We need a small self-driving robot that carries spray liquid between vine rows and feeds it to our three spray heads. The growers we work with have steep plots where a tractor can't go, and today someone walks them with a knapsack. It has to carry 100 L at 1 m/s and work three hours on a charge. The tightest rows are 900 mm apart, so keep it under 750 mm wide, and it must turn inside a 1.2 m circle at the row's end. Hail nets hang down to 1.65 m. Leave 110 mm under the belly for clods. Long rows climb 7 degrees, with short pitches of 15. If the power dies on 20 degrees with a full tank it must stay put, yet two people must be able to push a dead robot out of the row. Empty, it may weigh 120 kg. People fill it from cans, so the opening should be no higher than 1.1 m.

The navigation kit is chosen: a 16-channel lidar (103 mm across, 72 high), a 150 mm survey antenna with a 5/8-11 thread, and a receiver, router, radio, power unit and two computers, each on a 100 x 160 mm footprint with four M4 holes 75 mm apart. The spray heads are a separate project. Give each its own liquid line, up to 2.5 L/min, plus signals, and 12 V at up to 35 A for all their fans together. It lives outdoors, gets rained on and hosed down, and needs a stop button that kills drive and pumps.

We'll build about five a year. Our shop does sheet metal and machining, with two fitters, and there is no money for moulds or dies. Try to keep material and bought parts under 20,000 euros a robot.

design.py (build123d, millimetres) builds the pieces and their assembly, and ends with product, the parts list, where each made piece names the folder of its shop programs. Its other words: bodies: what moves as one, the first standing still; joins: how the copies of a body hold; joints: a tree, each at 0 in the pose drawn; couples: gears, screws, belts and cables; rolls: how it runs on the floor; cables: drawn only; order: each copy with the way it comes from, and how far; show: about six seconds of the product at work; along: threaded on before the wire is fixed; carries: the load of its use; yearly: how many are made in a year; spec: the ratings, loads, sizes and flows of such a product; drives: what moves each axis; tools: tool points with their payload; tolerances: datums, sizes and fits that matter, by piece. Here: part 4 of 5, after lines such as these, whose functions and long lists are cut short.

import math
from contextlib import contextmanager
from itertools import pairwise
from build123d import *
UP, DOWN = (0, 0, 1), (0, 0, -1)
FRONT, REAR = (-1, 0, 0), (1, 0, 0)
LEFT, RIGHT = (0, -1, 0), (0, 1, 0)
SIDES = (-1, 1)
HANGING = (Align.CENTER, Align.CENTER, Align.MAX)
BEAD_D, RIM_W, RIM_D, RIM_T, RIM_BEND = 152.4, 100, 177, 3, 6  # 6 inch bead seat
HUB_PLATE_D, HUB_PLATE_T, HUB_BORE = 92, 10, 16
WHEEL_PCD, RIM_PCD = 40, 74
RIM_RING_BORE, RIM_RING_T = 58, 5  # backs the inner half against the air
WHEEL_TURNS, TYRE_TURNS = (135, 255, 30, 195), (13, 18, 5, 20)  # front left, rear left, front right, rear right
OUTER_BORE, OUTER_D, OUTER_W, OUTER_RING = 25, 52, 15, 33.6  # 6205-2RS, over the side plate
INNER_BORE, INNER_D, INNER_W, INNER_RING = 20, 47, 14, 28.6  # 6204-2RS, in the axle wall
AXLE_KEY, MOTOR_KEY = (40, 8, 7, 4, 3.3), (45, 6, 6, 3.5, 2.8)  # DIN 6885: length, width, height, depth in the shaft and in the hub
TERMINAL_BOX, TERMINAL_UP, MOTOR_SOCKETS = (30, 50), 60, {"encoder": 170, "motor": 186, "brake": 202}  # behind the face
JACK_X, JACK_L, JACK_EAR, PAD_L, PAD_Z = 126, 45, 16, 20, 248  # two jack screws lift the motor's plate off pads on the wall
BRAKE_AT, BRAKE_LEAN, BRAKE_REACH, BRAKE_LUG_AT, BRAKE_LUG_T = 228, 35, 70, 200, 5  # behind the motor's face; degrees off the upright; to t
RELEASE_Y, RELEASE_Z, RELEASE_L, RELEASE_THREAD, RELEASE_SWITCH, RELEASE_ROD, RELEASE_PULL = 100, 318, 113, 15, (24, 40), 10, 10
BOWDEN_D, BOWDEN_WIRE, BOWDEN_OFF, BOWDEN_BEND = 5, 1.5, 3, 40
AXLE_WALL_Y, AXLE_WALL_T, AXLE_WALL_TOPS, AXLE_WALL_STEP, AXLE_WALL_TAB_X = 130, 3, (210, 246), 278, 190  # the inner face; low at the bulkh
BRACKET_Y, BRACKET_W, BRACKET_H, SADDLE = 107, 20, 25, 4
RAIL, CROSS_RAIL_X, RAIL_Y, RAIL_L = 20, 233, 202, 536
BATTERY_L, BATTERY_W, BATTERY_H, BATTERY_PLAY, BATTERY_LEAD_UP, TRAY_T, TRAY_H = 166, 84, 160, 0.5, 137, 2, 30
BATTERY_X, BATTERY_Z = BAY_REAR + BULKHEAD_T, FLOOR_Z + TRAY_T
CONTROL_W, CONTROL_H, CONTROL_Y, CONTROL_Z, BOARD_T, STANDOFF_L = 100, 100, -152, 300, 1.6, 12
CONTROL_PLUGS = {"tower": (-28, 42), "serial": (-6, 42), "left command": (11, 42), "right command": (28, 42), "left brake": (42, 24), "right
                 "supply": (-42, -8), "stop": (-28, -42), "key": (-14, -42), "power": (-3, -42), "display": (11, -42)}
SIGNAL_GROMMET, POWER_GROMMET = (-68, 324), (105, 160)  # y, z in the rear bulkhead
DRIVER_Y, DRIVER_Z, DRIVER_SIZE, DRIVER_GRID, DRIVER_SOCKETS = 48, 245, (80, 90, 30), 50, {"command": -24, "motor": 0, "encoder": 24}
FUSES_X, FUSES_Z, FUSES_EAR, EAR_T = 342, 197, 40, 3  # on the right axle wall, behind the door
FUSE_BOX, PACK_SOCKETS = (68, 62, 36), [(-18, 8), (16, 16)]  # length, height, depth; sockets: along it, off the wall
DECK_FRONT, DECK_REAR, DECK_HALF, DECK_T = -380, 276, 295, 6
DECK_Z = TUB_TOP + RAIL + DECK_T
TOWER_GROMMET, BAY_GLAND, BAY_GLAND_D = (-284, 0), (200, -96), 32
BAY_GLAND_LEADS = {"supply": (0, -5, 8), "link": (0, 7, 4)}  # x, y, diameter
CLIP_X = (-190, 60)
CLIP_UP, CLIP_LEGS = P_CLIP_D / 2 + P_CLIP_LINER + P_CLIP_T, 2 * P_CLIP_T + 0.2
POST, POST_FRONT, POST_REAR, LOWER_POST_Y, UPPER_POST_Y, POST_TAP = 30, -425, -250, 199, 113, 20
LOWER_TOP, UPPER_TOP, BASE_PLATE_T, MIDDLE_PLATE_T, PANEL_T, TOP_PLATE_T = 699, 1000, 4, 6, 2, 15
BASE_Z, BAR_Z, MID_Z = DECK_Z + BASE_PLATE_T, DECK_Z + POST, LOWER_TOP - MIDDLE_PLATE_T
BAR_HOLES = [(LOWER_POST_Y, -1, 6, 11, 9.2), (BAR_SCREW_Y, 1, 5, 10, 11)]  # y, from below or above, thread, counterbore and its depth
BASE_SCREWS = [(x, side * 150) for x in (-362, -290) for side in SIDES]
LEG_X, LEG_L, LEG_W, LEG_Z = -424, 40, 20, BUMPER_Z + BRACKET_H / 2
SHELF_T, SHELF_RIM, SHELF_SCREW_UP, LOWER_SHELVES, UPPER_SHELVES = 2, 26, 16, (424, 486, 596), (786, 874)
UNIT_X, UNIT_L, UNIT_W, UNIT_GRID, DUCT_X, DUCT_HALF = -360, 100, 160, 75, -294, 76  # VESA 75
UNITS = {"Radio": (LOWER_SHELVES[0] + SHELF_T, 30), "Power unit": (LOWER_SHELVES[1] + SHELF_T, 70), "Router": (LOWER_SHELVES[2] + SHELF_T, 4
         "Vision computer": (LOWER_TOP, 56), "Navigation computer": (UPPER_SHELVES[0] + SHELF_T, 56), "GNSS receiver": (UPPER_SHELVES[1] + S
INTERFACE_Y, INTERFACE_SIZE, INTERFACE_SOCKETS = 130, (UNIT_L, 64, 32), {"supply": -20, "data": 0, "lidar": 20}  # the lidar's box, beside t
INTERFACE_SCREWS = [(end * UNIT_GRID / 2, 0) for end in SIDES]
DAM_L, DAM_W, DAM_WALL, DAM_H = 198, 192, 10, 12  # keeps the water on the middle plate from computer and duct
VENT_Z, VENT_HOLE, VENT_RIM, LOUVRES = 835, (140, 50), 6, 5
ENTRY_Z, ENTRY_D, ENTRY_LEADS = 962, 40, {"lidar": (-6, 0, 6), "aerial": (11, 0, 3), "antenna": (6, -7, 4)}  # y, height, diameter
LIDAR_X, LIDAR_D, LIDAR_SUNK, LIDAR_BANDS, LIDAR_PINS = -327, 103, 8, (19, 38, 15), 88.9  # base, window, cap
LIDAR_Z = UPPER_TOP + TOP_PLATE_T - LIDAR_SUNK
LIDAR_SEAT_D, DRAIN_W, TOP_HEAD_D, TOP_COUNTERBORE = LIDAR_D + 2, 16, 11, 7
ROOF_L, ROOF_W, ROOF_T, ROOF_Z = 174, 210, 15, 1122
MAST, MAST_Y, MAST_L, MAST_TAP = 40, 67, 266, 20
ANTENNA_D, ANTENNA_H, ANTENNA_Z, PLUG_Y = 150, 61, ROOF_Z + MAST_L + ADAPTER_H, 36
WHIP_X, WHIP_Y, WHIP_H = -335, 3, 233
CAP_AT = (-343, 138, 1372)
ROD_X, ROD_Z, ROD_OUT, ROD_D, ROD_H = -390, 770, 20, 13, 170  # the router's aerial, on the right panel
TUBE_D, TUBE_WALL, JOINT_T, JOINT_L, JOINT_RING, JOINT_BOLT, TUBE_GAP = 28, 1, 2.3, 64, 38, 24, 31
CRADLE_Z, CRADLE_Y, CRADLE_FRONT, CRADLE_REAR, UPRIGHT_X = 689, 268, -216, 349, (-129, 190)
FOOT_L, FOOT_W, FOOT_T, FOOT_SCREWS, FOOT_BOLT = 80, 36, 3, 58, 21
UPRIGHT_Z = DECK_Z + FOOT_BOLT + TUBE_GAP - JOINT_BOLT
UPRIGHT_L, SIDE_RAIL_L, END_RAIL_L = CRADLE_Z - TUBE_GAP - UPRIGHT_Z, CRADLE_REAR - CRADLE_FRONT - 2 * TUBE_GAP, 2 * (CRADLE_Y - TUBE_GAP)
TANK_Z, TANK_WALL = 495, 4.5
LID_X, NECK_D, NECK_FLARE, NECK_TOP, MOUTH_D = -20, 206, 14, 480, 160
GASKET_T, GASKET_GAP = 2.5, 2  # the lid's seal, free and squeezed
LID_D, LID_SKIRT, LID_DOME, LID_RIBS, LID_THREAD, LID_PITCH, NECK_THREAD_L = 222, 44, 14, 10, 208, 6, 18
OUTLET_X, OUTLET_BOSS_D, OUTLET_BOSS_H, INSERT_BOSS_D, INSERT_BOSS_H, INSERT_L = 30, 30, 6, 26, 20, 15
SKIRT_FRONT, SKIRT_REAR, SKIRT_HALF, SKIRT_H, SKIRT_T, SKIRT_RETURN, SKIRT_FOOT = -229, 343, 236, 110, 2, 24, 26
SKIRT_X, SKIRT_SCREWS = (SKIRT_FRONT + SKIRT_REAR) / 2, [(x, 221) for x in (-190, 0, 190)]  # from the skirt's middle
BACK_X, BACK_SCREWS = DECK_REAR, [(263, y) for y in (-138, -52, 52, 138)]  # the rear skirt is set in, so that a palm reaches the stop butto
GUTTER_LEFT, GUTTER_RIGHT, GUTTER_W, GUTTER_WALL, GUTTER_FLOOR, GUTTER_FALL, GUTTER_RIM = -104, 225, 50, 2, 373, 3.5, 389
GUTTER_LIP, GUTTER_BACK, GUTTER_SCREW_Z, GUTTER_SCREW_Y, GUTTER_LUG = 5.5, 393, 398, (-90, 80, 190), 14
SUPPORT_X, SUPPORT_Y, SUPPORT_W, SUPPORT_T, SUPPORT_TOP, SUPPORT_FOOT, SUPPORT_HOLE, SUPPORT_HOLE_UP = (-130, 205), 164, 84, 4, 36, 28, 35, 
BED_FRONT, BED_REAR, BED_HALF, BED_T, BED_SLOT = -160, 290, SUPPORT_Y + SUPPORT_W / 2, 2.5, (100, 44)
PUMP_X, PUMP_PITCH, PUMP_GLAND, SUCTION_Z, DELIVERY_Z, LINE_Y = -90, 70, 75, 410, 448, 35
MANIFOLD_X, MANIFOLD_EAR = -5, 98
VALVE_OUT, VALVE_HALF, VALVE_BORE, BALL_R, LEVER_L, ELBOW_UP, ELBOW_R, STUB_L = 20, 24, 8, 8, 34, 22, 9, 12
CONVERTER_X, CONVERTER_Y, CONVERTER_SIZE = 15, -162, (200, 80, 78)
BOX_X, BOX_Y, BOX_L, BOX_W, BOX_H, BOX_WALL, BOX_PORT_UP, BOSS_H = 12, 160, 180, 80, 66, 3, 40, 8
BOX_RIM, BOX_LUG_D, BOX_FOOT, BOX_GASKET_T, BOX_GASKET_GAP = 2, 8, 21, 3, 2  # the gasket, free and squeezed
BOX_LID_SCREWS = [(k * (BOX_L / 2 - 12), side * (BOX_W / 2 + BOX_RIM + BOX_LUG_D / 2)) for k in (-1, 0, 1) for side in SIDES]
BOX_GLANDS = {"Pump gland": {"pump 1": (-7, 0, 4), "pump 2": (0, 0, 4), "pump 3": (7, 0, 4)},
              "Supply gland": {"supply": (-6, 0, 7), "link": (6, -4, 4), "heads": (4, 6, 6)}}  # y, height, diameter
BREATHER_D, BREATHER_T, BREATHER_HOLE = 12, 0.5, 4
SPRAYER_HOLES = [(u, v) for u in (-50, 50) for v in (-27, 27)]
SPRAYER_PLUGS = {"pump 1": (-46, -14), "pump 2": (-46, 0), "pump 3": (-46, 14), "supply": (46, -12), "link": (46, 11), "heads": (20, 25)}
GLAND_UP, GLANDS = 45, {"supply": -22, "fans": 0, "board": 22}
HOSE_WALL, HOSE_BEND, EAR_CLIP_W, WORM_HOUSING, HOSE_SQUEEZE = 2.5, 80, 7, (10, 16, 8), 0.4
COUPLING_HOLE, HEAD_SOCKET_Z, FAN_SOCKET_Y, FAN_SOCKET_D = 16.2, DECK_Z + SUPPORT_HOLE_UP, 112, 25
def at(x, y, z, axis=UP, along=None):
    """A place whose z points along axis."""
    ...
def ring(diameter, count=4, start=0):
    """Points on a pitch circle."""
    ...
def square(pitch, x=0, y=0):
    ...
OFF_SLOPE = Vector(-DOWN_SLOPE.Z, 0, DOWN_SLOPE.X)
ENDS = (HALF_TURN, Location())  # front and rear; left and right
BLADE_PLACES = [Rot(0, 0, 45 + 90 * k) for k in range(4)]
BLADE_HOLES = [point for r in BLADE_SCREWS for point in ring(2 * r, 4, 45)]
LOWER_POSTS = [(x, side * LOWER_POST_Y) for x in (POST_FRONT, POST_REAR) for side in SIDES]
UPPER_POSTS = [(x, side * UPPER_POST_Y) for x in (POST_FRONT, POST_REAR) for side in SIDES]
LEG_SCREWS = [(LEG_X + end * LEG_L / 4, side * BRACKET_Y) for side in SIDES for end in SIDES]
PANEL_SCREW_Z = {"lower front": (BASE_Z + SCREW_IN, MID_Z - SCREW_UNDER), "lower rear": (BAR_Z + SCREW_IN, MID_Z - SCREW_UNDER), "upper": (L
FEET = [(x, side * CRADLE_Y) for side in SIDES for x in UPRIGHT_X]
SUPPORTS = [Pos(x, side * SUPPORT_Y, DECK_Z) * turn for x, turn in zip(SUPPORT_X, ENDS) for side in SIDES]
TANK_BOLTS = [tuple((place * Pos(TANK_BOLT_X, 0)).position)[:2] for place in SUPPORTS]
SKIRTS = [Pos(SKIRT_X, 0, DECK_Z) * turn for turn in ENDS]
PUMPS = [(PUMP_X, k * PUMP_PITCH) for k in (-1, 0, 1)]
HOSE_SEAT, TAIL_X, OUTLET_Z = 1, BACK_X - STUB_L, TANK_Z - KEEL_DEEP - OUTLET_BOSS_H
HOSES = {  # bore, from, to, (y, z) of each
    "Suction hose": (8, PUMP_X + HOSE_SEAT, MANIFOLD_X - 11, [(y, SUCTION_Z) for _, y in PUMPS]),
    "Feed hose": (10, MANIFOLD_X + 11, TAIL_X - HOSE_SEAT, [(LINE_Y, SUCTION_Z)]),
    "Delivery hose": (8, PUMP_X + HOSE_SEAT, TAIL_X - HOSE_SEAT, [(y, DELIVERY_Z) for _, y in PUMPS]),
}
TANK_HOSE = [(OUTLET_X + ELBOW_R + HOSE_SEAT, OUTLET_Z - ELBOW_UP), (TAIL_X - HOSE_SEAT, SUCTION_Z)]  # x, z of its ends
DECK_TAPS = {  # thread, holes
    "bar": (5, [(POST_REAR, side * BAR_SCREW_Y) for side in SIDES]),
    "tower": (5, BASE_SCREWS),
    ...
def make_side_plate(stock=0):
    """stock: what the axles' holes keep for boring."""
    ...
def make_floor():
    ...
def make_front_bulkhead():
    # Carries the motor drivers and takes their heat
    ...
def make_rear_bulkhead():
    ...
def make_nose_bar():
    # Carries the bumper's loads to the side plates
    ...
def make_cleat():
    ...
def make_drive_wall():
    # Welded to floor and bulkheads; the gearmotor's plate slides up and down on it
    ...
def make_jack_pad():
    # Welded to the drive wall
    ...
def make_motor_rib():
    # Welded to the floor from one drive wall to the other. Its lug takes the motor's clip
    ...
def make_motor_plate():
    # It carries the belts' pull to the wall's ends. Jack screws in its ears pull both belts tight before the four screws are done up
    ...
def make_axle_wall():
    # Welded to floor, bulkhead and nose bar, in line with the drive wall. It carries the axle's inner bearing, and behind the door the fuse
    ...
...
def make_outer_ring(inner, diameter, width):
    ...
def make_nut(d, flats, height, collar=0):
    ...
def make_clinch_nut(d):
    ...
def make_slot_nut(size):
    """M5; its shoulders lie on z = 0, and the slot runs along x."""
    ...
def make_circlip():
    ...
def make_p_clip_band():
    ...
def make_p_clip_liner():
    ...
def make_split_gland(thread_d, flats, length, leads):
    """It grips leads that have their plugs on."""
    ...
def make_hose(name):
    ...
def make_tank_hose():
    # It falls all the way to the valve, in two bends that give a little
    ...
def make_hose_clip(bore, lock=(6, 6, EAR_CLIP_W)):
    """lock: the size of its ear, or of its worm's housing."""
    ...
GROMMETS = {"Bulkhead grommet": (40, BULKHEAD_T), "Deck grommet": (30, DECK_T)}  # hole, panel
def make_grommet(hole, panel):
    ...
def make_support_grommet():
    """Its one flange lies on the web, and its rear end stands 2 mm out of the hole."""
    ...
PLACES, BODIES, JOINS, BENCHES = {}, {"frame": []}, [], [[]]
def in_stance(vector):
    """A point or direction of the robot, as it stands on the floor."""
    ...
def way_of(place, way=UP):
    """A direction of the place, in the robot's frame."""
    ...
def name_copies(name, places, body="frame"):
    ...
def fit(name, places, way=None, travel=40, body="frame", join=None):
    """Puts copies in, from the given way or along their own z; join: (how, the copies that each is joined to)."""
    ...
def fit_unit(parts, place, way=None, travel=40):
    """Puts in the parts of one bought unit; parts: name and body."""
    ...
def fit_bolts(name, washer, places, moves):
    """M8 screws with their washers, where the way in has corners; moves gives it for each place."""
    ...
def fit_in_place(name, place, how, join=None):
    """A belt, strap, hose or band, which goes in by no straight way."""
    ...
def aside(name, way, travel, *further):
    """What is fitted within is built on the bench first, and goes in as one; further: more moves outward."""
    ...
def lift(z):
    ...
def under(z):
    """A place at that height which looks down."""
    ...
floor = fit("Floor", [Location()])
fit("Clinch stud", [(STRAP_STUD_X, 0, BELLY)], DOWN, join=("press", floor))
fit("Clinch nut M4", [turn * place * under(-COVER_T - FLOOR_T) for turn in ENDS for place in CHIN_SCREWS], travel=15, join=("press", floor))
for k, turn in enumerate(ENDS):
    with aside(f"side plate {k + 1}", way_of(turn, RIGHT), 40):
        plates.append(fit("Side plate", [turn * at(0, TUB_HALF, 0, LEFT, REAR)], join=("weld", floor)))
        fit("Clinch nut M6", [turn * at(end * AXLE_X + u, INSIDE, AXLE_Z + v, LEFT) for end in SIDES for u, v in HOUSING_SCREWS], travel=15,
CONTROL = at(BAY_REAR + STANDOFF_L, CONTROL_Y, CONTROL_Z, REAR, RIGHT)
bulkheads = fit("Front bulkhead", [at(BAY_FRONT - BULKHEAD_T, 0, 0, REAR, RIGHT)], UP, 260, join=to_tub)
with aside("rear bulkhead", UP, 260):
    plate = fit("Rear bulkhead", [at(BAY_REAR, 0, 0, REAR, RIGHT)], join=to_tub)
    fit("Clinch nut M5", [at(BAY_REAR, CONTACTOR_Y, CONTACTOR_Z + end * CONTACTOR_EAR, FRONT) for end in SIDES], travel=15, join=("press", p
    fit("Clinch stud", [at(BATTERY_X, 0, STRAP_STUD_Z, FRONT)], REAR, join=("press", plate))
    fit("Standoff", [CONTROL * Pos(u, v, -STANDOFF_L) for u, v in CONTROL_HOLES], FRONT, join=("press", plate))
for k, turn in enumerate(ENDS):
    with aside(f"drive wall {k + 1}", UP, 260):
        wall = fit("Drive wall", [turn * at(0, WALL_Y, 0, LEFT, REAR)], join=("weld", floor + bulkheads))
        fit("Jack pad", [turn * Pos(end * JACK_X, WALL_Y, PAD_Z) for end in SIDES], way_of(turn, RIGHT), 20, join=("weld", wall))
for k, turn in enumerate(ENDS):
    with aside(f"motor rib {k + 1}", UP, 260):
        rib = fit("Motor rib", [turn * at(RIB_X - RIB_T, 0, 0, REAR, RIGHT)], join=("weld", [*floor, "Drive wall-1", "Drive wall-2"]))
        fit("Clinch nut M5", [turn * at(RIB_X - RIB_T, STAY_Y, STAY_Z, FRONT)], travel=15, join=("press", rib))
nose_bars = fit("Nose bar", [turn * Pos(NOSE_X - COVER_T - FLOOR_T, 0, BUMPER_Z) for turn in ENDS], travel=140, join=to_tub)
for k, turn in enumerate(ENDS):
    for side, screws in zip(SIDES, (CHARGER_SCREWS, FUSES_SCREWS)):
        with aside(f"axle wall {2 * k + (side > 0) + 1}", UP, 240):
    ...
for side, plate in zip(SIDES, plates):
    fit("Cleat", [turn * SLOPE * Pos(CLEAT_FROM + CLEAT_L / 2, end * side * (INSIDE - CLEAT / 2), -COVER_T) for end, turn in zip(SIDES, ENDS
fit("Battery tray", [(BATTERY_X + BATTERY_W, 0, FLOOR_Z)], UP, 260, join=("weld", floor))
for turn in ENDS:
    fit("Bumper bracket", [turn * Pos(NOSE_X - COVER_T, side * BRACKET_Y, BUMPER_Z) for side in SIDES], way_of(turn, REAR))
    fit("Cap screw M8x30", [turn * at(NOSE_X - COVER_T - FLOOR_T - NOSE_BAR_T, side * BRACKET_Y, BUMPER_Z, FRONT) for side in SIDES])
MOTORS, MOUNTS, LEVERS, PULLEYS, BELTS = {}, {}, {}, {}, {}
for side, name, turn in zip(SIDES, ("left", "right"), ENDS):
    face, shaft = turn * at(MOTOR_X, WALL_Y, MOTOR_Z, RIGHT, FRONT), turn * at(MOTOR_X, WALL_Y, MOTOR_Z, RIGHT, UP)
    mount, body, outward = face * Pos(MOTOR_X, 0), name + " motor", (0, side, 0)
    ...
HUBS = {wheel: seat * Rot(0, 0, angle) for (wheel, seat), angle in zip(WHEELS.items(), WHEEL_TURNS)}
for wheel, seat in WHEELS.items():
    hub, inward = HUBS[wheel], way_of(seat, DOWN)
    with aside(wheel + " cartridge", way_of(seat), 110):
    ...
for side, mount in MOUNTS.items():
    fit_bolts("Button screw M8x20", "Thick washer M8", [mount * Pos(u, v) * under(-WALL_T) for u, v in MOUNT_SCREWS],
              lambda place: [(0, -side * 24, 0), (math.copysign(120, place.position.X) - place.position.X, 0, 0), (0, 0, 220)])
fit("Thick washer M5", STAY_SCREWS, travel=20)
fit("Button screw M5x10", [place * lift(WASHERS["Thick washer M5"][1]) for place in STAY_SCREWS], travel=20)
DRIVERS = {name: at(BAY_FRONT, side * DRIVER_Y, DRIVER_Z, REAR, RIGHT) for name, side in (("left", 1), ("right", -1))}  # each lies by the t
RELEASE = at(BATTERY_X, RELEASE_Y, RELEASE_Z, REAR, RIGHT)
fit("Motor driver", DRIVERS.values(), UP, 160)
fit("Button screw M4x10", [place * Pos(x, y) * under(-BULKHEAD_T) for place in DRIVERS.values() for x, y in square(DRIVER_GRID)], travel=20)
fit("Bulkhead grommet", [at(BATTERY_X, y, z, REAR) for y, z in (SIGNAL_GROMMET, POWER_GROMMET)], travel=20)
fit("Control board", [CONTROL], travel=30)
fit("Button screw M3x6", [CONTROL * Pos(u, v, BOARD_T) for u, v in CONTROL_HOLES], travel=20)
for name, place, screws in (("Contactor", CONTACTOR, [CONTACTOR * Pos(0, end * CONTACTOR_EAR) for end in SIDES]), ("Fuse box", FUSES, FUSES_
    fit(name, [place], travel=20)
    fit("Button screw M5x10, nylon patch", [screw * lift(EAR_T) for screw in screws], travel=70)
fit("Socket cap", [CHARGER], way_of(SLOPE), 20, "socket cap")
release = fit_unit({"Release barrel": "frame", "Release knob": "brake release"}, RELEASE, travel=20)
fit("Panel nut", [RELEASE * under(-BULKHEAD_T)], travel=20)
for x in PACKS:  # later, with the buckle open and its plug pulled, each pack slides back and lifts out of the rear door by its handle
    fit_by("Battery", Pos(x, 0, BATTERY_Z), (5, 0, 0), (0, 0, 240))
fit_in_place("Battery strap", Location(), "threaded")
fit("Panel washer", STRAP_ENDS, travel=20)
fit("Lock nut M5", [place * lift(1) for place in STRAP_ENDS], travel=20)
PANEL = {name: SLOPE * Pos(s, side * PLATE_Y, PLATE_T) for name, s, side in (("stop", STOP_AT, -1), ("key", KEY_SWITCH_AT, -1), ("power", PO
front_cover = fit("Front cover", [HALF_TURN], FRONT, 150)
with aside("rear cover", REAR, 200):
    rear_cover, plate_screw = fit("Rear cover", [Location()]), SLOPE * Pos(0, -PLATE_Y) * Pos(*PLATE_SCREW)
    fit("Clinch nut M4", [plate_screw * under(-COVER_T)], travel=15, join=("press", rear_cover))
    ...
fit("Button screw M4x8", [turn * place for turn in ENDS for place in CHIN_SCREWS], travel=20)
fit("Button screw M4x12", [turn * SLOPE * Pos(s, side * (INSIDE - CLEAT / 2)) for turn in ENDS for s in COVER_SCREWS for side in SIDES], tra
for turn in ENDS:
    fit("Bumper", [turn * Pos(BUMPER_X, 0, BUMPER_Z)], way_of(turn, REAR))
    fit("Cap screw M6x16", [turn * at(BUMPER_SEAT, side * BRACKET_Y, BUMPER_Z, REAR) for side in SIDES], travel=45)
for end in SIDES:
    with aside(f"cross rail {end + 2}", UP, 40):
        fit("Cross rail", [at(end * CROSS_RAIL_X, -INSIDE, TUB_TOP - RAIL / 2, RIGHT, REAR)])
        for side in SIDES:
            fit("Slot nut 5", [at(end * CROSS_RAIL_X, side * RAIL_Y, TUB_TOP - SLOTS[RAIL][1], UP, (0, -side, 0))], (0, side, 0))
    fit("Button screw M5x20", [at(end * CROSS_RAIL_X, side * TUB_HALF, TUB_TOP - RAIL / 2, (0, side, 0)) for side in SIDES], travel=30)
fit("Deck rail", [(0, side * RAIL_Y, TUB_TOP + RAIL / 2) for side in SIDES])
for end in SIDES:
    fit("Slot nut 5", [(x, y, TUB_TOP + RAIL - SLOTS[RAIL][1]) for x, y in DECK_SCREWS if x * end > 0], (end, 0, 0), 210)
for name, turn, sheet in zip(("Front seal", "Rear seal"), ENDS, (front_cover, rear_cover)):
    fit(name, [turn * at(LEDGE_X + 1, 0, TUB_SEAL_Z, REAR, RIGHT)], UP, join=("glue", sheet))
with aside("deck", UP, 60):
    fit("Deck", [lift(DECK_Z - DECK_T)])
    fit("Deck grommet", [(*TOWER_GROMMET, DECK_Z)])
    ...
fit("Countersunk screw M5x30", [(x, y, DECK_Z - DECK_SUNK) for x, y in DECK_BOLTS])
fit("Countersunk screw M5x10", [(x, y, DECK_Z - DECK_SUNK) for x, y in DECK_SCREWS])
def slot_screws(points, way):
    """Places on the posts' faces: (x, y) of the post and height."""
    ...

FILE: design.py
def storey(posts, shelves, front_z, rear_z, top):
    """Slides the slot nuts into a storey's posts and screws its shelves in; gives the places of the panels' screws."""
    points = [(x, y, z) for x, y in posts for z in (front_z if x == POST_FRONT else rear_z)]
    panels = {"front": slot_screws([p for p in points if p[0] == POST_FRONT], FRONT), "rear": slot_screws([p for p in points if p[0] == POST_REAR], REAR),
              "left": slot_screws([p for p in points if p[1] < 0], LEFT), "right": slot_screws([p for p in points if p[1] > 0], RIGHT)}
    for level in range(2):
        nuts = [place * lift(-SLOTS[POST][1]) for places in panels.values() for place in places[level::2]]
        fit("Slot nut 6", nuts, UP, round(top + 20 - min(nut.position.Z for nut in nuts)))
    for name, z in shelves:
        seats = [place for x, y in posts for place in slot_screws([(x, y, z + SHELF_SCREW_UP)], LEFT if y > 0 else RIGHT)]
        unit = next(unit for unit, (floor_z, _) in UNITS.items() if floor_z == z + SHELF_T)
        fit("Slot nut 6", [place * lift(-SLOTS[POST][1]) for place in seats], UP, top + 20 - z)
        with aside(unit + " shelf", UP, top + 20 - z):
            fit(name, [lift(z)])
            fit(unit, [(UNIT_X, 0, z + SHELF_T)])
            fit("Button screw M4x10", [Pos(x, y) * under(z) for x, y in square(UNIT_GRID, UNIT_X)])
            if unit == "Router":
                fit("Lidar interface", [INTERFACE])
                fit("Button screw M4x10, nylon patch", [INTERFACE * Pos(x, y) * under(-SHELF_T) for x, y in INTERFACE_SCREWS])
        fit("Button screw M5x10", [place * lift(SHELF_T) for place in seats], travel=15)
    return panels


INTERFACE = Pos(UNIT_X, INTERFACE_Y, UNITS["Router"][0])
fit("Leg", [(LEG_X, side * BRACKET_Y, LEG_Z) for side in SIDES])
fit("Cap screw M5x40", [Pos(LEG_X - LEG_L / 4, side * BRACKET_Y) * under(LEG_Z - BRACKET_H) for side in SIDES], travel=50)
with aside("tower front", UP, 60):
    fit("Base plate", [lift(DECK_Z)])
    fit("Lower front post", [(x, y, BASE_Z) for x, y in LOWER_POSTS[:2]])
    fit("Cap screw M6x20", [Pos(x, y) * under(DECK_Z) for x, y in LOWER_POSTS[:2]])
fit("Button screw M5x10", [(x, y, BASE_Z) for x, y in BASE_SCREWS])
fit("Button screw M5x20", [(x, y, BASE_Z) for x, y in LEG_SCREWS])
with aside("tower rear", UP, 60):
    fit("Cross bar", [(POST_REAR, 0, DECK_Z + POST / 2)])
    fit("Lower rear post", [(x, y, BAR_Z) for x, y in LOWER_POSTS[2:]])
    fit("Cap screw M6x35", [Pos(x, y) * under(DECK_Z + BAR_HOLES[0][-1]) for x, y in LOWER_POSTS[2:]], travel=60)
fit("Cap screw M5x25", [(x, y, BAR_Z - BAR_HOLES[1][-1]) for x, y in DECK_TAPS["bar"][1]], travel=50)
lower = storey(LOWER_POSTS, [("Lower shelf", z) for z in LOWER_SHELVES], PANEL_SCREW_Z["lower front"], PANEL_SCREW_Z["lower rear"], MID_Z)
with aside("upper frame", UP, 60):
    middle = fit("Middle plate", [lift(MID_Z)])
    fit("Tower dam", [(POST_REAR + POST / 2 - 1 - DAM_L / 2, 0, LOWER_TOP)], join=("glue", middle))
    fit("Upper post", [(x, y, LOWER_TOP) for x, y in UPPER_POSTS])
    fit("Cap screw M6x20", [Pos(x, y) * under(MID_Z) for x, y in UPPER_POSTS])
    fit("Vision computer", [(UNIT_X, 0, LOWER_TOP)], UP, 320)
    fit("Button screw M4x12", [Pos(x, y) * under(MID_Z) for x, y in square(UNIT_GRID, UNIT_X)])
fit("Button screw M6x20", [(x, y, LOWER_TOP) for x, y in LOWER_POSTS])
upper = storey(UPPER_POSTS, [("Upper shelf", z) for z in UPPER_SHELVES], PANEL_SCREW_Z["upper"], PANEL_SCREW_Z["upper"], UPPER_TOP)
TOP, LIDAR, ROOF = Pos(LIDAR_X, 0, UPPER_TOP + TOP_PLATE_T), Pos(LIDAR_X, 0, LIDAR_Z), Pos(LIDAR_X, 0, ROOF_Z)
with aside("lidar", UP, 60):
    top_plate = fit("Top plate", [(LIDAR_X, 0, UPPER_TOP)])
    fit("Dowel", [LIDAR * Pos(0, side * LIDAR_PINS / 2, -5) for side in SIDES], join=("press", top_plate))
    fit_unit({"Lidar base": "frame", "Lidar window": "frame", "Lidar cap": "frame", "Lidar rotor": "lidar"}, LIDAR)
    fit("Lidar screw", [Pos(LIDAR_X, 0) * under(UPPER_TOP)])
    fit("Roof post", [TOP * turn for turn in BLADE_PLACES])
    fit("Button screw M4x25", [TOP * Pos(x, y) * under(-TOP_PLATE_T) for x, y in BLADE_HOLES])
fit("Cap screw M6x20", [(x, y, UPPER_TOP + TOP_PLATE_T - TOP_COUNTERBORE) for x, y in UPPER_POSTS])
with aside("roof", UP, 60):
    fit("Roof", [ROOF * lift(-ROOF_T)])
    fit("Mast", [ROOF * Pos(0, MAST_Y)])
    fit("Cap screw M8x30", [ROOF * Pos(0, MAST_Y) * under(-ROOF_T)])
    fit_unit({"Aerial base": "frame", "Aerial whip": "frame"}, Pos(WHIP_X, WHIP_Y, ROOF_Z))
fit("Button screw M4x25", [ROOF * Pos(x, y) for x, y in BLADE_HOLES], travel=30)
fit("Antenna adapter", [(LIDAR_X, MAST_Y, ROOF_Z + MAST_L)])
fit("GNSS antenna", [(LIDAR_X, MAST_Y, ANTENNA_Z)])
fit("Dust cap", [CAP_AT], RIGHT)
ROD = at(ROD_X, UPPER_POST_Y + POST / 2 + PANEL_T, ROD_Z, RIGHT, UP)
for name, post_y, screws in (("Lower", LOWER_POST_Y, lower), ("Upper", UPPER_POST_Y, upper)):
    for side, face in zip(SIDES, ("left", "right")):
        panel = at(0, side * (post_y + (POST + PANEL_T) / 2) + PANEL_T / 2, 0, LEFT, REAR)
        if (name, face) == ("Upper", "right"):
            with aside("aerial panel", RIGHT, 40):
                fit("Upper right panel", [panel])
                fit("Router aerial", [ROD])
                fit("Thin nut M10", [ROD * under(-PANEL_T)])
        else:
            fit(name + " side panel", [panel], (0, side, 0))
        fit("Panel washer", [place * lift(PANEL_T) for place in screws[face]], travel=15)
        fit("Button screw M5x10", [place * lift(PANEL_T + 1) for place in screws[face]], travel=20)
    for face, way, x in (("front", FRONT, POST_FRONT - POST / 2 - PANEL_T), ("rear", REAR, POST_REAR + POST / 2)):
        panel = at(x, 0, 0, REAR, RIGHT)
        if (name, face) == ("Upper", "rear"):
            with aside("entry panel", way, 40):
                sheet = fit("Upper rear panel", [panel])
                fit("Vent", [panel * Pos(0, VENT_Z, PANEL_T)], join=("snap", sheet))
                fit("Cable entry", [panel * Pos(0, ENTRY_Z, PANEL_T)])
                fit("Entry nut", [panel * Pos(0, ENTRY_Z) * under(0)])
        else:
            fit(f"{name} {face} panel", [panel], way)
        fit("Button screw M5x10", [place * lift(PANEL_T) for place in screws[face]], travel=20)


# Pump bay

def hoses(name, way, travel, ends):
    """Each hose goes on with its two ear clips; ends: the copies whose tails it takes."""
    bore, start, end, lines = HOSES[name]
    for k, (y, z) in enumerate(lines):
        with aside(f"{name} {k + 1}", way, travel):
            hose = fit(name, [at(start, y, z, REAR)], join=("clamp", [copies[k % len(copies)] for copies in ends]))
            for x, axis in ((start + 6, FRONT), (end - 6, REAR)):
                fit(f"Ear clip {bore}", [at(x, y, z, axis, RIGHT)], join=("crimp", hose))


def on_deck(points, z=BOX_WALL):
    return [(x, y, DECK_Z + z) for x, y in points]


fit("Converter", [(CONVERTER_X, CONVERTER_Y, DECK_Z)], travel=130)
BOX = Pos(BOX_X, BOX_Y, DECK_Z)
SPRAYER = BOX * lift(BOX_WALL + BOSS_H)
with aside("board box", UP, 130):
    box = fit("Board box", [BOX])
    fit("Breather", [BOX * BREATHER], travel=10, join=("glue", box))
    for name, port in zip(BOX_GLANDS, BOX_PORTS):
        fit(name, [BOX * port], travel=20)
        fit("Box gland nut", [BOX * port * under(-BOX_WALL)], travel=15)
    fit("Sprayer board", [SPRAYER], travel=70)
    fit("Tapping screw 2.9x9.5", [SPRAYER * Pos(u, v, BOARD_T) for u, v in SPRAYER_HOLES], travel=70)
    fit("Box gasket", [BOX * lift(BOX_H)], join=("glue", box))
    fit("Board box lid", [BOX * lift(BOX_H + BOX_GASKET_GAP)])
    fit("Tapping screw 2.9x9.5", [BOX * Pos(x, y, BOX_H + BOX_GASKET_GAP + SKIRT_T) for x, y in BOX_LID_SCREWS])
pumps = fit("Pump", on_deck(PUMPS, 0), travel=130)
hoses("Suction hose", REAR, 30, [pumps, ["Manifold-1"]])
fit("Manifold", [(MANIFOLD_X, 0, DECK_Z)], REAR, 30)
hoses("Feed hose", REAR, 30, [["Manifold-1"], ["Filter-1"]])
fit("Button screw M4x8", on_deck(DECK_TAPS["bay"][1]), travel=12)
supports = fit("Tank support", SUPPORTS, travel=130)
fit("Button screw M5x10", on_deck(DECK_TAPS["supports"][1], SUPPORT_T), travel=20)

for support, place in zip(supports[1::2], SUPPORTS[1::2]):
    fit("Support grommet", [place * at(SUPPORT_T, 0, SUPPORT_HOLE_UP, REAR)], travel=20, join=("glue", [support]))
hoses("Delivery hose", REAR, 30, [pumps, [f"Coupling-{k + 1}" for k in range(len(PUMPS))]])
VALVE, FILTER = (at(BACK_X + VALVE_OUT, side * LINE_Y, SUCTION_Z, REAR, RIGHT) for side in SIDES)
DRAIN, OUTLET = VALVE * at(-VALVE_HALF, 0, 0, FRONT, RIGHT), Pos(OUTLET_X, -LINE_Y) * under(OUTLET_Z)
COUPLINGS = [at(BACK_X, y, DELIVERY_Z, REAR) for _, y in PUMPS]
GUTTER_SCREWS = [at(BACK_X, y, GUTTER_SCREW_Z, REAR) for y in GUTTER_SCREW_Y]
HEAD_SOCKET, FAN_SOCKET = (at(BACK_X, y, HEAD_SOCKET_Z, REAR) for y in (SUPPORT_Y, FAN_SOCKET_Y))
with aside("rear skirt", REAR, 60):
    sheet = fit("Rear skirt", [(BACK_X, 0, DECK_Z)])
    fit("Clinch nut M4", [place * under(-SKIRT_T) for place in GUTTER_SCREWS], travel=15, join=("press", sheet))
    fit("Gutter", [(BACK_X, 0, 0)], REAR)
    fit("Button screw M4x8", [place * lift(GUTTER_WALL) for place in GUTTER_SCREWS], travel=60)
    with aside("valve and filter", REAR, 60):
        valve = fit_unit({"Valve": "frame", "Valve handle": "valve"}, VALVE)
        fit("Filter socket", [VALVE * at(VALVE_HALF, 0, 0, REAR, RIGHT)])
        with aside("filter", RIGHT, 40):
            fit_unit({"Filter": "frame", "Filter bowl": "filter bowl"}, FILTER)
            fit_in_place("Filter O-ring", FILTER, "opened")
        fit("Drain coupling", [DRAIN])
    fit("Coupling", COUPLINGS)
    fit("Coupling nut", [*(place * under(-SKIRT_T) for place in COUPLINGS), *(place * under(-VALVE_OUT - SKIRT_T) for place in (VALVE, FILTER))])
    for name, nut, place in (("Head socket", "Panel nut", HEAD_SOCKET), ("Fan socket", "Fan socket nut", FAN_SOCKET)):
        fit(name, [place])
        fit(nut, [place * under(-SKIRT_T)], travel=25)
fit("Button screw M4x8", on_deck(BACK_SCREWS, SKIRT_T), travel=20)
HOSE_CLIPS = [at(x + step, -LINE_Y, z, (step, 0, 0), LEFT) for (x, z), step in zip(TANK_HOSE, (6, -6))]  # they hang loose on the tails until the hose is on
worm_clips = fit("Worm clip", HOSE_CLIPS[1:], travel=30)
fit("Tank bed", [lift(TANK_Z)], travel=60)


# Cradle

def clamp_screws(sockets, bolt=JOINT_BOLT):
    fit("Cap screw M6x25", [socket * at(0, -10, bolt, LEFT) for socket in sockets])


feet = [Pos(x, y, DECK_Z) * ENDS[y < 0] for x, y in FEET]
foot_copies = fit("Tube foot", feet)
fit("Button screw M5x10", on_deck(DECK_TAPS["feet"][1], FOOT_T), travel=20)
uprights = [fit("Upright", [(x, y, UPRIGHT_Z)], travel=60, join=("clamp", [foot]))[0] for (x, y), foot in zip(FEET, foot_copies)]
clamp_screws(feet, FOOT_BOLT)
tees = [at(x, y, CRADLE_Z, DOWN, FRONT if y < 0 else REAR) for x, y in FEET]
corners = [Pos(x, side * CRADLE_Y, CRADLE_Z) * Rot(0, 0, angle) for x, side, angle in ((CRADLE_FRONT, -1, 0), (CRADLE_REAR, -1, 90), (CRADLE_FRONT, 1, 270), (CRADLE_REAR, 1, 180))]
with aside("cradle rail", UP, 100, (60, 0, 0), (0, 0, 300)):
    end_rails = fit("End rail", [at(x, -END_RAIL_L / 2, CRADLE_Z, RIGHT) for x in (CRADLE_FRONT, CRADLE_REAR)], UP)
    for k, side in enumerate(SIDES):
        with aside(f"cradle side {k + 1}", (0, side, 0), 70):
            rail = fit("Side rail", [at(CRADLE_FRONT + TUBE_GAP, side * CRADLE_Y, CRADLE_Z, REAR)])
            for n, way in enumerate((FRONT, REAR)):
                fit("Tee joint", [tees[2 * k + n]], way, 170, join=("clamp", [*rail, uprights[2 * k + n]]))
                fit("Corner joint", [corners[2 * k + n]], way, 70, join=("clamp", [*rail, end_rails[n]]))
    clamp_screws([corner * socket for corner in corners for socket in CORNER_SOCKETS])
clamp_screws(tees)

# Tank: drained, with four bolts and the valve's hose clip undone, it lifts out and lays the pump bay open
NECK = Pos(LID_X, 0, TANK_Z + NECK_TOP - NECK_THREAD_L)
with aside("tank", UP, 600):
    tank = fit("Tank", [lift(TANK_Z)])
    elbow = fit("Hose elbow", [OUTLET])
    worm_clips += fit("Worm clip", HOSE_CLIPS[:1], travel=30)
fit_in_place("Tank hose", Pos(0, -LINE_Y), "threaded", ("clamp", [*elbow, valve[0], *worm_clips]))
fit_bolts("Hexagon bolt M8x20", "Large washer M8", [Pos(x, y) * under(TANK_Z - BED_T - SUPPORT_T) for x, y in TANK_BOLTS],  # a spanner reaches them from the side, between the uprights
          lambda place: [(0, 0, -23), (0, math.copysign(60, place.position.Y), 0), (-math.copysign(50, place.position.X), 0, 0), (0, math.copysign(120, place.position.Y), 0)])
fit("Strainer", [NECK * lift(NECK_THREAD_L)], travel=160, join=("rests", tank))
with aside("lid", UP, 60):
    lid = fit("Tank lid", [NECK], body="tank lid")
    fit("Lid gasket", [NECK * under(NECK_THREAD_L + GASKET_GAP)], body="tank lid", join=("press", lid))

# Side skirts: with three screws out, each slides off to the rear
for k, place in enumerate(SKIRTS):
    with aside(f"skirt {k + 1}", REAR, 600):  # stitch welds in the laps
        sheet = fit("Side skirt", [place])
        fit("Clinch nut M5", [place * Pos(x, y, SKIRT_T) for x, y in SKIRT_SCREWS], travel=15, join=("press", sheet))
        fit("Skirt corner", [place * Pos(end * (SKIRT_REAR - SKIRT_X), SKIRT_HALF) * Rot(0, 0, 45 - 45 * end) for end in SIDES], way_of(place, RIGHT), join=("weld", sheet))
    fit("Button screw M5x10", [place * Pos(x, y) * under(-DECK_T) for x, y in SKIRT_SCREWS], travel=20)

# Wheels: the rim's halves close round tyre and tube
for (wheel, hub), angle in zip(HUBS.items(), TYRE_TURNS):
    with aside(wheel, way_of(hub), 130):
        tyre = fit("Tyre", [at(*hub.position, LEFT, REAR) * Rot(0, 0, angle)], body=wheel)
        inner_tube = name_copies("Inner tube", [hub], wheel)
        BENCHES[-1].append({"put": inner_tube, "in_place": "threaded"})  # it is tucked into the tyre empty
        fit("Outer rim half", [hub], None, 90, wheel, ("press", tyre + inner_tube))  # only the air presses beads and tube onto the rim
        fit("Inner rim half", [hub * under(0)], None, 90, wheel, ("press", tyre + inner_tube))
        fit("Hub plate", [hub * lift(RIM_T)], None, 70, wheel)
        fit("Rim ring", [hub * under(-RIM_T)], None, 70, wheel)
        fit("Cap screw M5x20", [hub * Pos(x, y) * under(-RIM_T - RIM_RING_T) for x, y in ring(RIM_PCD, 4, 45)], None, 80, wheel)
    fit("Cap screw M8x25", [hub * Pos(x, y, RIM_T + HUB_PLATE_T) for x, y in ring(WHEEL_PCD)], None, 80, wheel)


def copies(name, piece):
    return [place * piece for place in PLACES[name]]


if __name__ == "__main__":
    assembly = Compound(children=[
        *copies("Floor", make_floor()),  # Floor
        *copies("Side plate", make_side_plate()),  # Side plate
        *copies("Front bulkhead", make_front_bulkhead()),  # Front bulkhead
        *copies("Rear bulkhead", make_rear_bulkhead()),  # Rear bulkhead
        *copies("Cleat", make_cleat()),  # Cleat
        *copies("Nose bar", make_nose_bar()),  # Nose bar
        *copies("Battery tray", make_battery_tray()),  # Battery tray
        *copies("Drive wall", make_drive_wall()),  # Drive wall
        *copies("Motor plate", make_motor_plate()),  # Motor plate
        *copies("Jack pad", make_jack_pad()),  # Jack pad
        *copies("Motor rib", make_motor_rib()),  # Motor rib
        *copies("Axle wall", make_axle_wall()),  # Axle wall
        *copies("Bearing boss", make_bearing_boss()),  # Bearing boss
        *copies("Battery strap", make_battery_strap()),  # Battery strap
        *copies("Front cover", make_front_cover()),  # Front cover
        *copies("Rear cover", make_rear_cover()),  # Rear cover
        *copies("Battery door", make_battery_door()),  # Battery door
        *copies("Door pan", make_door_pan()),  # Door pan
        *copies("Door seal", make_door_seal()),  # Door seal
        *copies("Front seal", make_front_seal()),  # Front seal
        *copies("Rear seal", make_rear_seal()),  # Rear seal
        *copies("Stop plate", make_stop_plate()),  # Stop plate
        *copies("Status plate", make_status_plate()),  # Status plate
        *copies("Bumper bracket", make_bumper_bracket()),  # Bumper bracket
        *copies("Bumper", make_bumper()),  # Bumper
        *copies("Cross rail", make_cross_rail()),  # Cross rail
        *copies("Deck rail", make_deck_rail()),  # Deck rail
        *copies("Deck", make_deck()),  # Deck
        *copies("Bearing housing", make_bearing_housing()),  # Bearing housing
        *copies("Bearing 2RS outer ring", make_outer_ring(OUTER_RING, OUTER_D, OUTER_W)),  # Bearing 2RS outer ring
        *copies("Bearing 2RS inner ring", make_inner_ring(OUTER_BORE, OUTER_RING, OUTER_W)),  # Bearing 2RS inner ring
        *copies("Inner bearing 2RS outer ring", make_outer_ring(INNER_RING, INNER_D, INNER_W)),  # Inner bearing 2RS outer ring
        *copies("Inner bearing 2RS inner ring", make_inner_ring(INNER_BORE, INNER_RING, INNER_W)),  # Inner bearing 2RS inner ring
        *copies("Shaft seal", make_shaft_seal()),  # Shaft seal
        *copies("Bearing spacer", make_bearing_spacer()),  # Bearing spacer
        *copies("Thrust collar", make_thrust_collar()),  # Thrust collar
        *copies("Circlip", make_circlip()),  # Circlip
        *copies("Axle", make_axle()),  # Axle
        *copies("Key", make_key(MOTOR_KEY)),  # Key
        *copies("Axle key", make_key(AXLE_KEY)),  # Axle key
        *copies("Axle pulley", make_axle_pulley()),  # Axle pulley
        *copies("Axle cap", make_axle_cap()),  # Axle cap
        *copies("Tyre", make_tyre()),  # Tyre
        *copies("Inner tube", make_inner_tube()),  # Inner tube
        *copies("Outer rim half", make_outer_rim_half()),  # Outer rim half
        *copies("Inner rim half", make_inner_rim_half()),  # Inner rim half
        *copies("Hub plate", make_hub_plate()),  # Hub plate
        *copies("Rim ring", make_rim_ring()),  # Rim ring
        *copies("Gearmotor", make_gearmotor()),  # Gearmotor
        *copies("Gearmotor shaft", make_gearmotor_shaft()),  # Gearmotor shaft
        *copies("Brake lever", make_brake_lever()),  # Brake lever
        *copies("Motor clip band", make_motor_clip_band()),  # Motor clip band
        *copies("Motor clip liner", make_motor_clip_liner()),  # Motor clip liner
        *copies("Release barrel", make_release_barrel()),  # Release barrel
        *copies("Release knob", make_release_knob()),  # Release knob
        *copies("Motor pulley", make_motor_pulley()),  # Motor pulley
        *copies("Thick washer M8", make_pin(*WASHERS["Thick washer M8"])),  # Thick washer M8
        *copies("Thick washer M5", make_pin(*WASHERS["Thick washer M5"])),  # Thick washer M5
        *copies("Large washer M8", make_pin(*WASHERS["Large washer M8"])),  # Large washer M8
        *copies("Short belt", make_belt("Short belt")),  # Short belt
        *copies("Long belt", make_belt("Long belt")),  # Long belt
        *copies("Battery", make_battery()),  # Battery
        *copies("Motor driver", make_motor_driver()),  # Motor driver
        *copies("Contactor", make_contactor()),  # Contactor
        *copies("Fuse box", make_fuse_box()),  # Fuse box
        *copies("Charge socket", make_charge_socket()),  # Charge socket
        *copies("Socket cap", make_socket_cap()),  # Socket cap
        *copies("Control board", make_control_board()),  # Control board
        *copies("Stop button", make_stop_body()),  # Stop button
        *copies("Stop mushroom", make_stop_head()),  # Stop mushroom
        *copies("Stop contacts", make_stop_contacts()),  # Stop contacts
        *copies("Key switch", make_key_switch()),  # Key switch
        *copies("Power button", make_power_button()),  # Power button
        *copies("Status display", make_status_display()),  # Status display
        *copies("Latch", make_latch_body()),  # Latch
        *copies("Latch knob", make_latch_knob()),  # Latch knob
        *copies("Latch pawl", make_latch_pawl()),  # Latch pawl
        *copies("Leg", make_leg()),  # Leg
        *copies("Base plate", make_base_plate()),  # Base plate
        *copies("Cross bar", make_cross_bar()),  # Cross bar
        *copies("Lower front post", make_lower_front_post()),  # Lower front post
        *copies("Lower rear post", make_lower_rear_post()),  # Lower rear post
        *copies("Lower shelf", make_lower_shelf()),  # Lower shelf
        *copies("Middle plate", make_middle_plate()),  # Middle plate
        *copies("Tower dam", make_tower_dam()),  # Tower dam
        *copies("Upper post", make_upper_post()),  # Upper post
        *copies("Upper shelf", make_upper_shelf()),  # Upper shelf
        *copies("Top plate", make_top_plate()),  # Top plate
        *copies("Lower front panel", make_lower_front_panel()),  # Lower front panel
        *copies("Lower rear panel", make_lower_rear_panel()),  # Lower rear panel
        *copies("Lower side panel", make_lower_side_panel()),  # Lower side panel
        *copies("Upper front panel", make_upper_front_panel()),  # Upper front panel
        *copies("Upper rear panel", make_upper_rear_panel()),  # Upper rear panel
        *copies("Upper side panel", make_upper_side_panel()),  # Upper side panel
        *copies("Upper right panel", make_upper_right_panel()),  # Upper right panel
        *copies("Vent", make_vent()),  # Vent
        *copies("Radio", make_unit("Radio")),  # Radio
        *copies("Power unit", make_unit("Power unit")),  # Power unit
        *copies("Router", make_unit("Router")),  # Router
        *copies("Router aerial", make_router_aerial()),  # Router aerial
        *copies("Lidar interface", make_lidar_interface()),  # Lidar interface
        *copies("Vision computer", make_unit("Vision computer")),  # Vision computer
        *copies("Navigation computer", make_unit("Navigation computer")),  # Navigation computer
        *copies("GNSS receiver", make_unit("GNSS receiver")),  # GNSS receiver
        *copies("Lidar base", make_lidar_base()),  # Lidar base
        *copies("Lidar window", make_lidar_window()),  # Lidar window
        *copies("Lidar cap", make_lidar_cap()),  # Lidar cap
        *copies("Lidar rotor", make_lidar_rotor()),  # Lidar rotor
        *copies("Roof post", make_roof_post()),  # Roof post
        *copies("Roof", make_roof()),  # Roof
        *copies("Mast", make_mast()),  # Mast
        *copies("Antenna adapter", make_antenna_adapter()),  # Antenna adapter
        *copies("GNSS antenna", make_antenna()),  # GNSS antenna
        *copies("Dust cap", make_dust_cap()),  # Dust cap
        *copies("Aerial base", make_whip_base()),  # Aerial base
        *copies("Aerial whip", make_whip()),  # Aerial whip
        *copies("Tube foot", make_tube_foot()),  # Tube foot
        *copies("Upright", make_upright()),  # Upright
        *copies("Side rail", make_side_rail()),  # Side rail
        *copies("End rail", make_end_rail()),  # End rail
        *copies("Tee joint", make_tee_joint()),  # Tee joint
        *copies("Corner joint", make_corner_joint()),  # Corner joint
        *copies("Tank support", make_tank_support()),  # Tank support
        *copies("Tank bed", make_tank_bed()),  # Tank bed
        *copies("Side skirt", make_side_skirt()),  # Side skirt
        *copies("Skirt corner", make_skirt_corner()),  # Skirt corner
        *copies("Rear skirt", make_rear_skirt()),  # Rear skirt
        *copies("Gutter", make_gutter()),  # Gutter
        *copies("Tank", make_tank()),  # Tank
        *copies("Strainer", make_strainer()),  # Strainer
        *copies("Tank lid", make_lid()),  # Tank lid
        *copies("Lid gasket", make_pin(LID_THREAD, GASKET_T, LID_THREAD - 16)),  # Lid gasket
        *copies("Hose elbow", make_hose_elbow()),  # Hose elbow
        *copies("Valve", make_valve_body()),  # Valve
        *copies("Valve handle", make_valve_handle()),  # Valve handle
        *copies("Filter", make_filter()),  # Filter
        *copies("Filter O-ring", make_filter_ring()),  # Filter O-ring
        *copies("Filter socket", make_filter_socket()),  # Filter socket
        *copies("Drain coupling", make_drain_coupling()),  # Drain coupling
        *copies("Filter bowl", make_filter_bowl()),  # Filter bowl
        *copies("Manifold", make_manifold()),  # Manifold

        *copies("Pump", make_pump()),  # Pump
        *copies("Suction hose", make_hose("Suction hose")),  # Suction hose
        *copies("Feed hose", make_hose("Feed hose")),  # Feed hose
        *copies("Tank hose", make_tank_hose()),  # Tank hose
        *copies("Delivery hose", make_hose("Delivery hose")),  # Delivery hose
        *copies("Ear clip 8", make_hose_clip(8)),  # Ear clip 8
        *copies("Ear clip 10", make_hose_clip(10)),  # Ear clip 10
        *copies("Worm clip", make_hose_clip(10, WORM_HOUSING)),  # Worm clip
        *copies("Coupling", make_coupling()),  # Coupling
        *copies("Coupling nut", make_nut(16, 20, 4)),  # Coupling nut
        *copies("Head socket", make_head_socket()),  # Head socket
        *copies("Fan socket", make_fan_socket()),  # Fan socket
        *copies("Fan socket nut", make_nut(FAN_SOCKET_D, 30, 4)),  # Fan socket nut
        *copies("Converter", make_converter()),  # Converter
        *copies("Board box", make_board_box()),  # Board box
        *copies("Box gasket", make_box_gasket()),  # Box gasket
        *copies("Breather", make_pin(BREATHER_D, BREATHER_T)),  # Breather
        *copies("Board box lid", make_board_box_lid()),  # Board box lid
        *copies("Sprayer board", make_sprayer_board()),  # Sprayer board
        *copies("Bulkhead grommet", make_grommet(*GROMMETS["Bulkhead grommet"])),  # Bulkhead grommet
        *copies("Deck grommet", make_grommet(*GROMMETS["Deck grommet"])),  # Deck grommet
        *copies("Support grommet", make_support_grommet()),  # Support grommet
        *copies("Lidar screw", make_cap_screw(6.35, 12.7)),  # Lidar screw
        *copies("Set screw", make_pin(4, 6, align=HANGING)),  # Set screw
        *copies("Dowel", make_pin(4, 10)),  # Dowel
        *copies("Clinch stud", make_pin(5, 16)),  # Clinch stud
        *copies("Standoff", make_pin(4.2, STANDOFF_L, 3)),  # Standoff
        *copies("Clinch nut M4", make_clinch_nut(4)),  # Clinch nut M4
        *copies("Clinch nut M5", make_clinch_nut(5)),  # Clinch nut M5
        *copies("Clinch nut M6", make_clinch_nut(6)),  # Clinch nut M6
        *copies("Slot nut 5", make_slot_nut(RAIL)),  # Slot nut 5
        *copies("Slot nut 6", make_slot_nut(POST)),  # Slot nut 6
        *copies("Lock nut M5", make_nut(5, 8, 4.7, 1.5)),  # Lock nut M5
        *copies("Panel nut", make_nut(19, 22, 3)),  # Panel nut
        *copies("P-clip band", make_p_clip_band()),  # P-clip band
        *copies("P-clip liner", make_p_clip_liner()),  # P-clip liner
        *copies("Cable entry", make_split_gland(ENTRY_D, 46, 10, ENTRY_LEADS)),  # Cable entry
        *copies("Entry nut", make_nut(ENTRY_D, 46, 5)),  # Entry nut
        *copies("Deck gland", make_split_gland(BAY_GLAND_D, 36, 12, BAY_GLAND_LEADS)),  # Deck gland
        *copies("Deck gland nut", make_nut(BAY_GLAND_D, 36, 5)),  # Deck gland nut
        *copies("Pump gland", make_split_gland(BAY_GLAND_D, 36, 10, BOX_GLANDS["Pump gland"])),  # Pump gland
        *copies("Supply gland", make_split_gland(BAY_GLAND_D, 36, 10, BOX_GLANDS["Supply gland"])),  # Supply gland
        *copies("Box gland nut", make_nut(BAY_GLAND_D, 36, 5)),  # Box gland nut
        *copies("Thin nut M10", make_nut(10, 16, 5)),  # Thin nut M10
        *copies("Thin nut M6", make_nut(6, 10, 3)),  # Thin nut M6
        *copies("Washer M5", make_pin(10, 1, 5.3)),  # Washer M5
        *copies("Panel washer", make_pin(15, 1, 5.3)),  # Panel washer
        *copies("Button screw M3x6, thread lock", make_button_screw(3, 6)),  # Button screw M3x6, thread lock
        *copies("Button screw M4x8, thread lock", make_button_screw(4, 8)),  # Button screw M4x8, thread lock
        *copies("Button screw M4x10, thread lock", make_button_screw(4, 10)),  # Button screw M4x10, thread lock
        *copies("Button screw M4x10, nylon patch", make_button_screw(4, 10)),  # Button screw M4x10, nylon patch
        *copies("Button screw M4x12, thread lock", make_button_screw(4, 12)),  # Button screw M4x12, thread lock
        *copies("Button screw M4x25, thread lock", make_button_screw(4, 25)),  # Button screw M4x25, thread lock
        *copies("Button screw M5x8, thread lock", make_button_screw(5, 8)),  # Button screw M5x8, thread lock
        *copies("Button screw M5x10, thread lock", make_button_screw(5, 10)),  # Button screw M5x10, thread lock
        *copies("Button screw M5x10, nylon patch", make_button_screw(5, 10)),  # Button screw M5x10, nylon patch
        *copies("Button screw M5x20, thread lock", make_button_screw(5, 20)),  # Button screw M5x20, thread lock
        *copies("Button screw M6x20, thread lock", make_button_screw(6, 20)),  # Button screw M6x20, thread lock
        *copies("Button screw M8x20, thread lock", make_button_screw(8, 20)),  # Button screw M8x20, thread lock
        *copies("Cap screw M5x20, thread lock", make_cap_screw(5, 20)),  # Cap screw M5x20, thread lock
        *copies("Cap screw M5x25, thread lock", make_cap_screw(5, 25)),  # Cap screw M5x25, thread lock
        *copies("Cap screw M5x40, thread lock", make_cap_screw(5, 40)),  # Cap screw M5x40, thread lock
        *copies("Cap screw M6x16, thread lock", make_cap_screw(6, 16)),  # Cap screw M6x16, thread lock
        *copies("Cap screw M6x20, thread lock", make_cap_screw(6, 20)),  # Cap screw M6x20, thread lock
        *copies("Cap screw M6x25, thread lock", make_cap_screw(6, 25)),  # Cap screw M6x25, thread lock
        *copies("Cap screw M6x35, thread lock", make_cap_screw(6, 35)),  # Cap screw M6x35, thread lock
        *copies("Cap screw M8x25, thread lock", make_cap_screw(8, 25)),  # Cap screw M8x25, thread lock
        *copies("Cap screw M8x30, thread lock", make_cap_screw(8, 30)),  # Cap screw M8x30, thread lock
        *copies("Hexagon bolt M6x45, thread lock", make_hexagon_bolt(6, JACK_L, 10, 4)),  # Hexagon bolt M6x45, thread lock
        *copies("Hexagon bolt M8x20, thread lock", make_hexagon_bolt(8, 20, 13, 5.3)),  # Hexagon bolt M8x20, thread lock
        *copies("Countersunk screw M5x10, thread lock", make_countersunk_screw(5, 10)),  # Countersunk screw M5x10, thread lock
        *copies("Countersunk screw M5x30, thread lock", make_countersunk_screw(5, 30)),  # Countersunk screw M5x30, thread lock
        *copies("Countersunk screw M6x20, thread lock", make_countersunk_screw(6, 20)),  # Countersunk screw M6x20, thread lock
        *copies("Countersunk screw M8x25, thread lock", make_countersunk_screw(8, 25)),  # Countersunk screw M8x25, thread lock
        *copies("Tapping screw 2.9x9.5", make_tapping_screw(2.9, 9.5)),  # Tapping screw 2.9x9.5
    ])


# Cables

def lead(d, *corners, finish="black rubber", bend=None, ends=("frame", "frame")):
    """A cable that runs straight from corner to corner, and bends at each with a radius of 3.3 diameters, or that given; ends: the bodies that hold them."""
    points = [Vector(c) for c in corners]
    ways = [(b - a).normalized() for a, b in pairwise(points)]
    through = [(points[0], ways[0])]
    for corner, (before, after) in zip(points[1:], pairwise(ways)):
        reach = (bend or 3.3 * d) * math.tan(math.radians(before.get_angle(after)) / 2)
        through += [(corner - before * reach, before), (corner + after * reach, after)]
    through.append((points[-1], ways[-1]))
    bodies = [ends[0], *["frame"] * (len(through) - 2), ends[1]]
    return {"d": d, "finish": finish, "through": [[body, in_stance(p), in_stance(way)] for body, (p, way) in zip(bodies, through)]}


def plug(name, x):
    """A lead's start at the control board, and its first corner."""
    u, v = CONTROL_PLUGS[name]
    return (CONTROL * Pos(u, v, BOARD_T)).position, (x, CONTROL_Y + u, CONTROL_Z + v)


def upright(place, x, y, z, height):
    """A lead's start at a socket that looks up or down, and its first corner."""
    start = (place * Pos(x, y, z)).position
    return start, (start.X, start.Y, height)


def at_motor(side, name, height):
    return upright(MOTORS[side + " motor"][0], 0, TERMINAL_UP, -MOTOR_SOCKETS[name], height)


def at_driver(side, name, height):
    """A lead's last corner and its end."""
    _, size, depth = DRIVER_SIZE
    return upright(DRIVERS[side], DRIVER_SOCKETS.get(name, 0), (size / 2 + 5) * (-1 if name == "supply" else 1), depth / 2, height)[::-1]


def at_interface(name, x):
    """A lead's last corner and its end at the lidar's box."""
    end = (INTERFACE * Pos(UNIT_L / 2 + 8, INTERFACE_SOCKETS[name], INTERFACE_SIZE[2] / 2)).position
    return (x, end.Y, end.Z), end


def at_converter(name, x):
    """A lead's start at the converter, and its first corner."""
    return (CONVERTER_X + CONVERTER_SIZE[0] / 2 + 6, CONVERTER_Y + GLANDS[name], GLAND_Z), (x, CONVERTER_Y + GLANDS[name], GLAND_Z)


def through_gland(name, *heights):
    x, y, _ = BAY_GLAND_LEADS[name]
    return [(BAY_GLAND[0] + x, BAY_GLAND[1] + y, z) for z in heights]


def behind(name, depth, to_z):
    """A lead's last corner and its end behind a switch of the rear slope."""
    end = (PANEL[name] * lift(-depth)).position
    return end - OFF_SLOPE * ((end.Z - to_z) / OFF_SLOPE.Z), end


def socket(unit, y, x=TOWER_GROMMET[0]):
    """A lead's start at a unit of the tower, and its corner in the duct."""
    z = UNITS[unit][0] + UNITS[unit][1] / 2
    return (UNIT_X + UNIT_L / 2 + 8, y, z), (x, y, z)


def clipped(y, up):
    """A lead's corners before and behind the deck's clips."""
    return [(x, y, DECK_Z - DECK_T - CLIP_UP + up) for x in (CLIP_X[1] + 30, CLIP_X[0] - 20)]


def entry(name, inside, outside):
    """A lead's corners on both sides of the tower's cable entry."""
    y, up, _ = ENTRY_LEADS[name]
    return (inside, y, ENTRY_Z + up), (outside, y, ENTRY_Z + up)


def out_of_box(name):
    """A lead's start at the sprayer board, its first corner, and its corners on both sides of its gland."""
    end, (y, up, _) = next((end, leads[name]) for end, leads in zip(SIDES, BOX_GLANDS.values()) if name in leads)
    start = (SPRAYER * Pos(*SPRAYER_PLUGS[name], BOARD_T)).position
    return start, (start.X, start.Y, PORT_Z + up), *((BOX_X + end * (BOX_L / 2 + off), BOX_Y + y, PORT_Z + up) for off in (-15, 15))


def bowden(body, side, *corners):
    """The wire from a brake's lever to the release knob, and its sheath from the gearmotor's lug to the knob's barrel. corners: x, y, level with the lug."""
    lever, lug = ((LEVERS[body] * Pos(0, BRAKE_REACH, z)).position for z in (0, BRAKE_AT - BRAKE_LUG_AT))
    barrel, rod = ((RELEASE * Pos(side * BOWDEN_OFF, 0, z)).position for z in (-RELEASE_THREAD, 2))
    way = [*((x, y, lug.Z) for x, y in corners), (corners[-1][0], barrel.Y, barrel.Z)]
    return [lead(BOWDEN_WIRE, lever, *way, rod, finish="steel", bend=BOWDEN_BEND, ends=(body, "brake release")), lead(BOWDEN_D, lug, *way, barrel, bend=BOWDEN_BEND)]


PORT_Z, GLAND_Z, DUCT_AT, PUMP_LANE, PUMP_LOOM_Z = DECK_Z + BOX_PORT_UP, DECK_Z + GLAND_UP, TOWER_GROMMET[0], PUMP_X - PUMP_GLAND + 7, 460
PACK_LEAD_Z, FUSES_FRONT, FUSES_SIDE, CHIN_LANE, FLOOR_LANE = BATTERY_Z + BATTERY_LEAD_UP, FUSES_X - FUSE_BOX[0] / 2, AXLE_WALL_Y - FUSE_BOX[2], FUSES_X + 29, POWER_GROMMET[1]
LEFT_LEVER_X, RIGHT_LEVER_X = ((place * Pos(0, BRAKE_REACH)).position.X for place in LEVERS.values())
BRAKE_CABLES = bowden("left brake", 1, (LEFT_LEVER_X, 0), (60, 0)) + bowden("right brake", -1, (RIGHT_LEVER_X, 10))
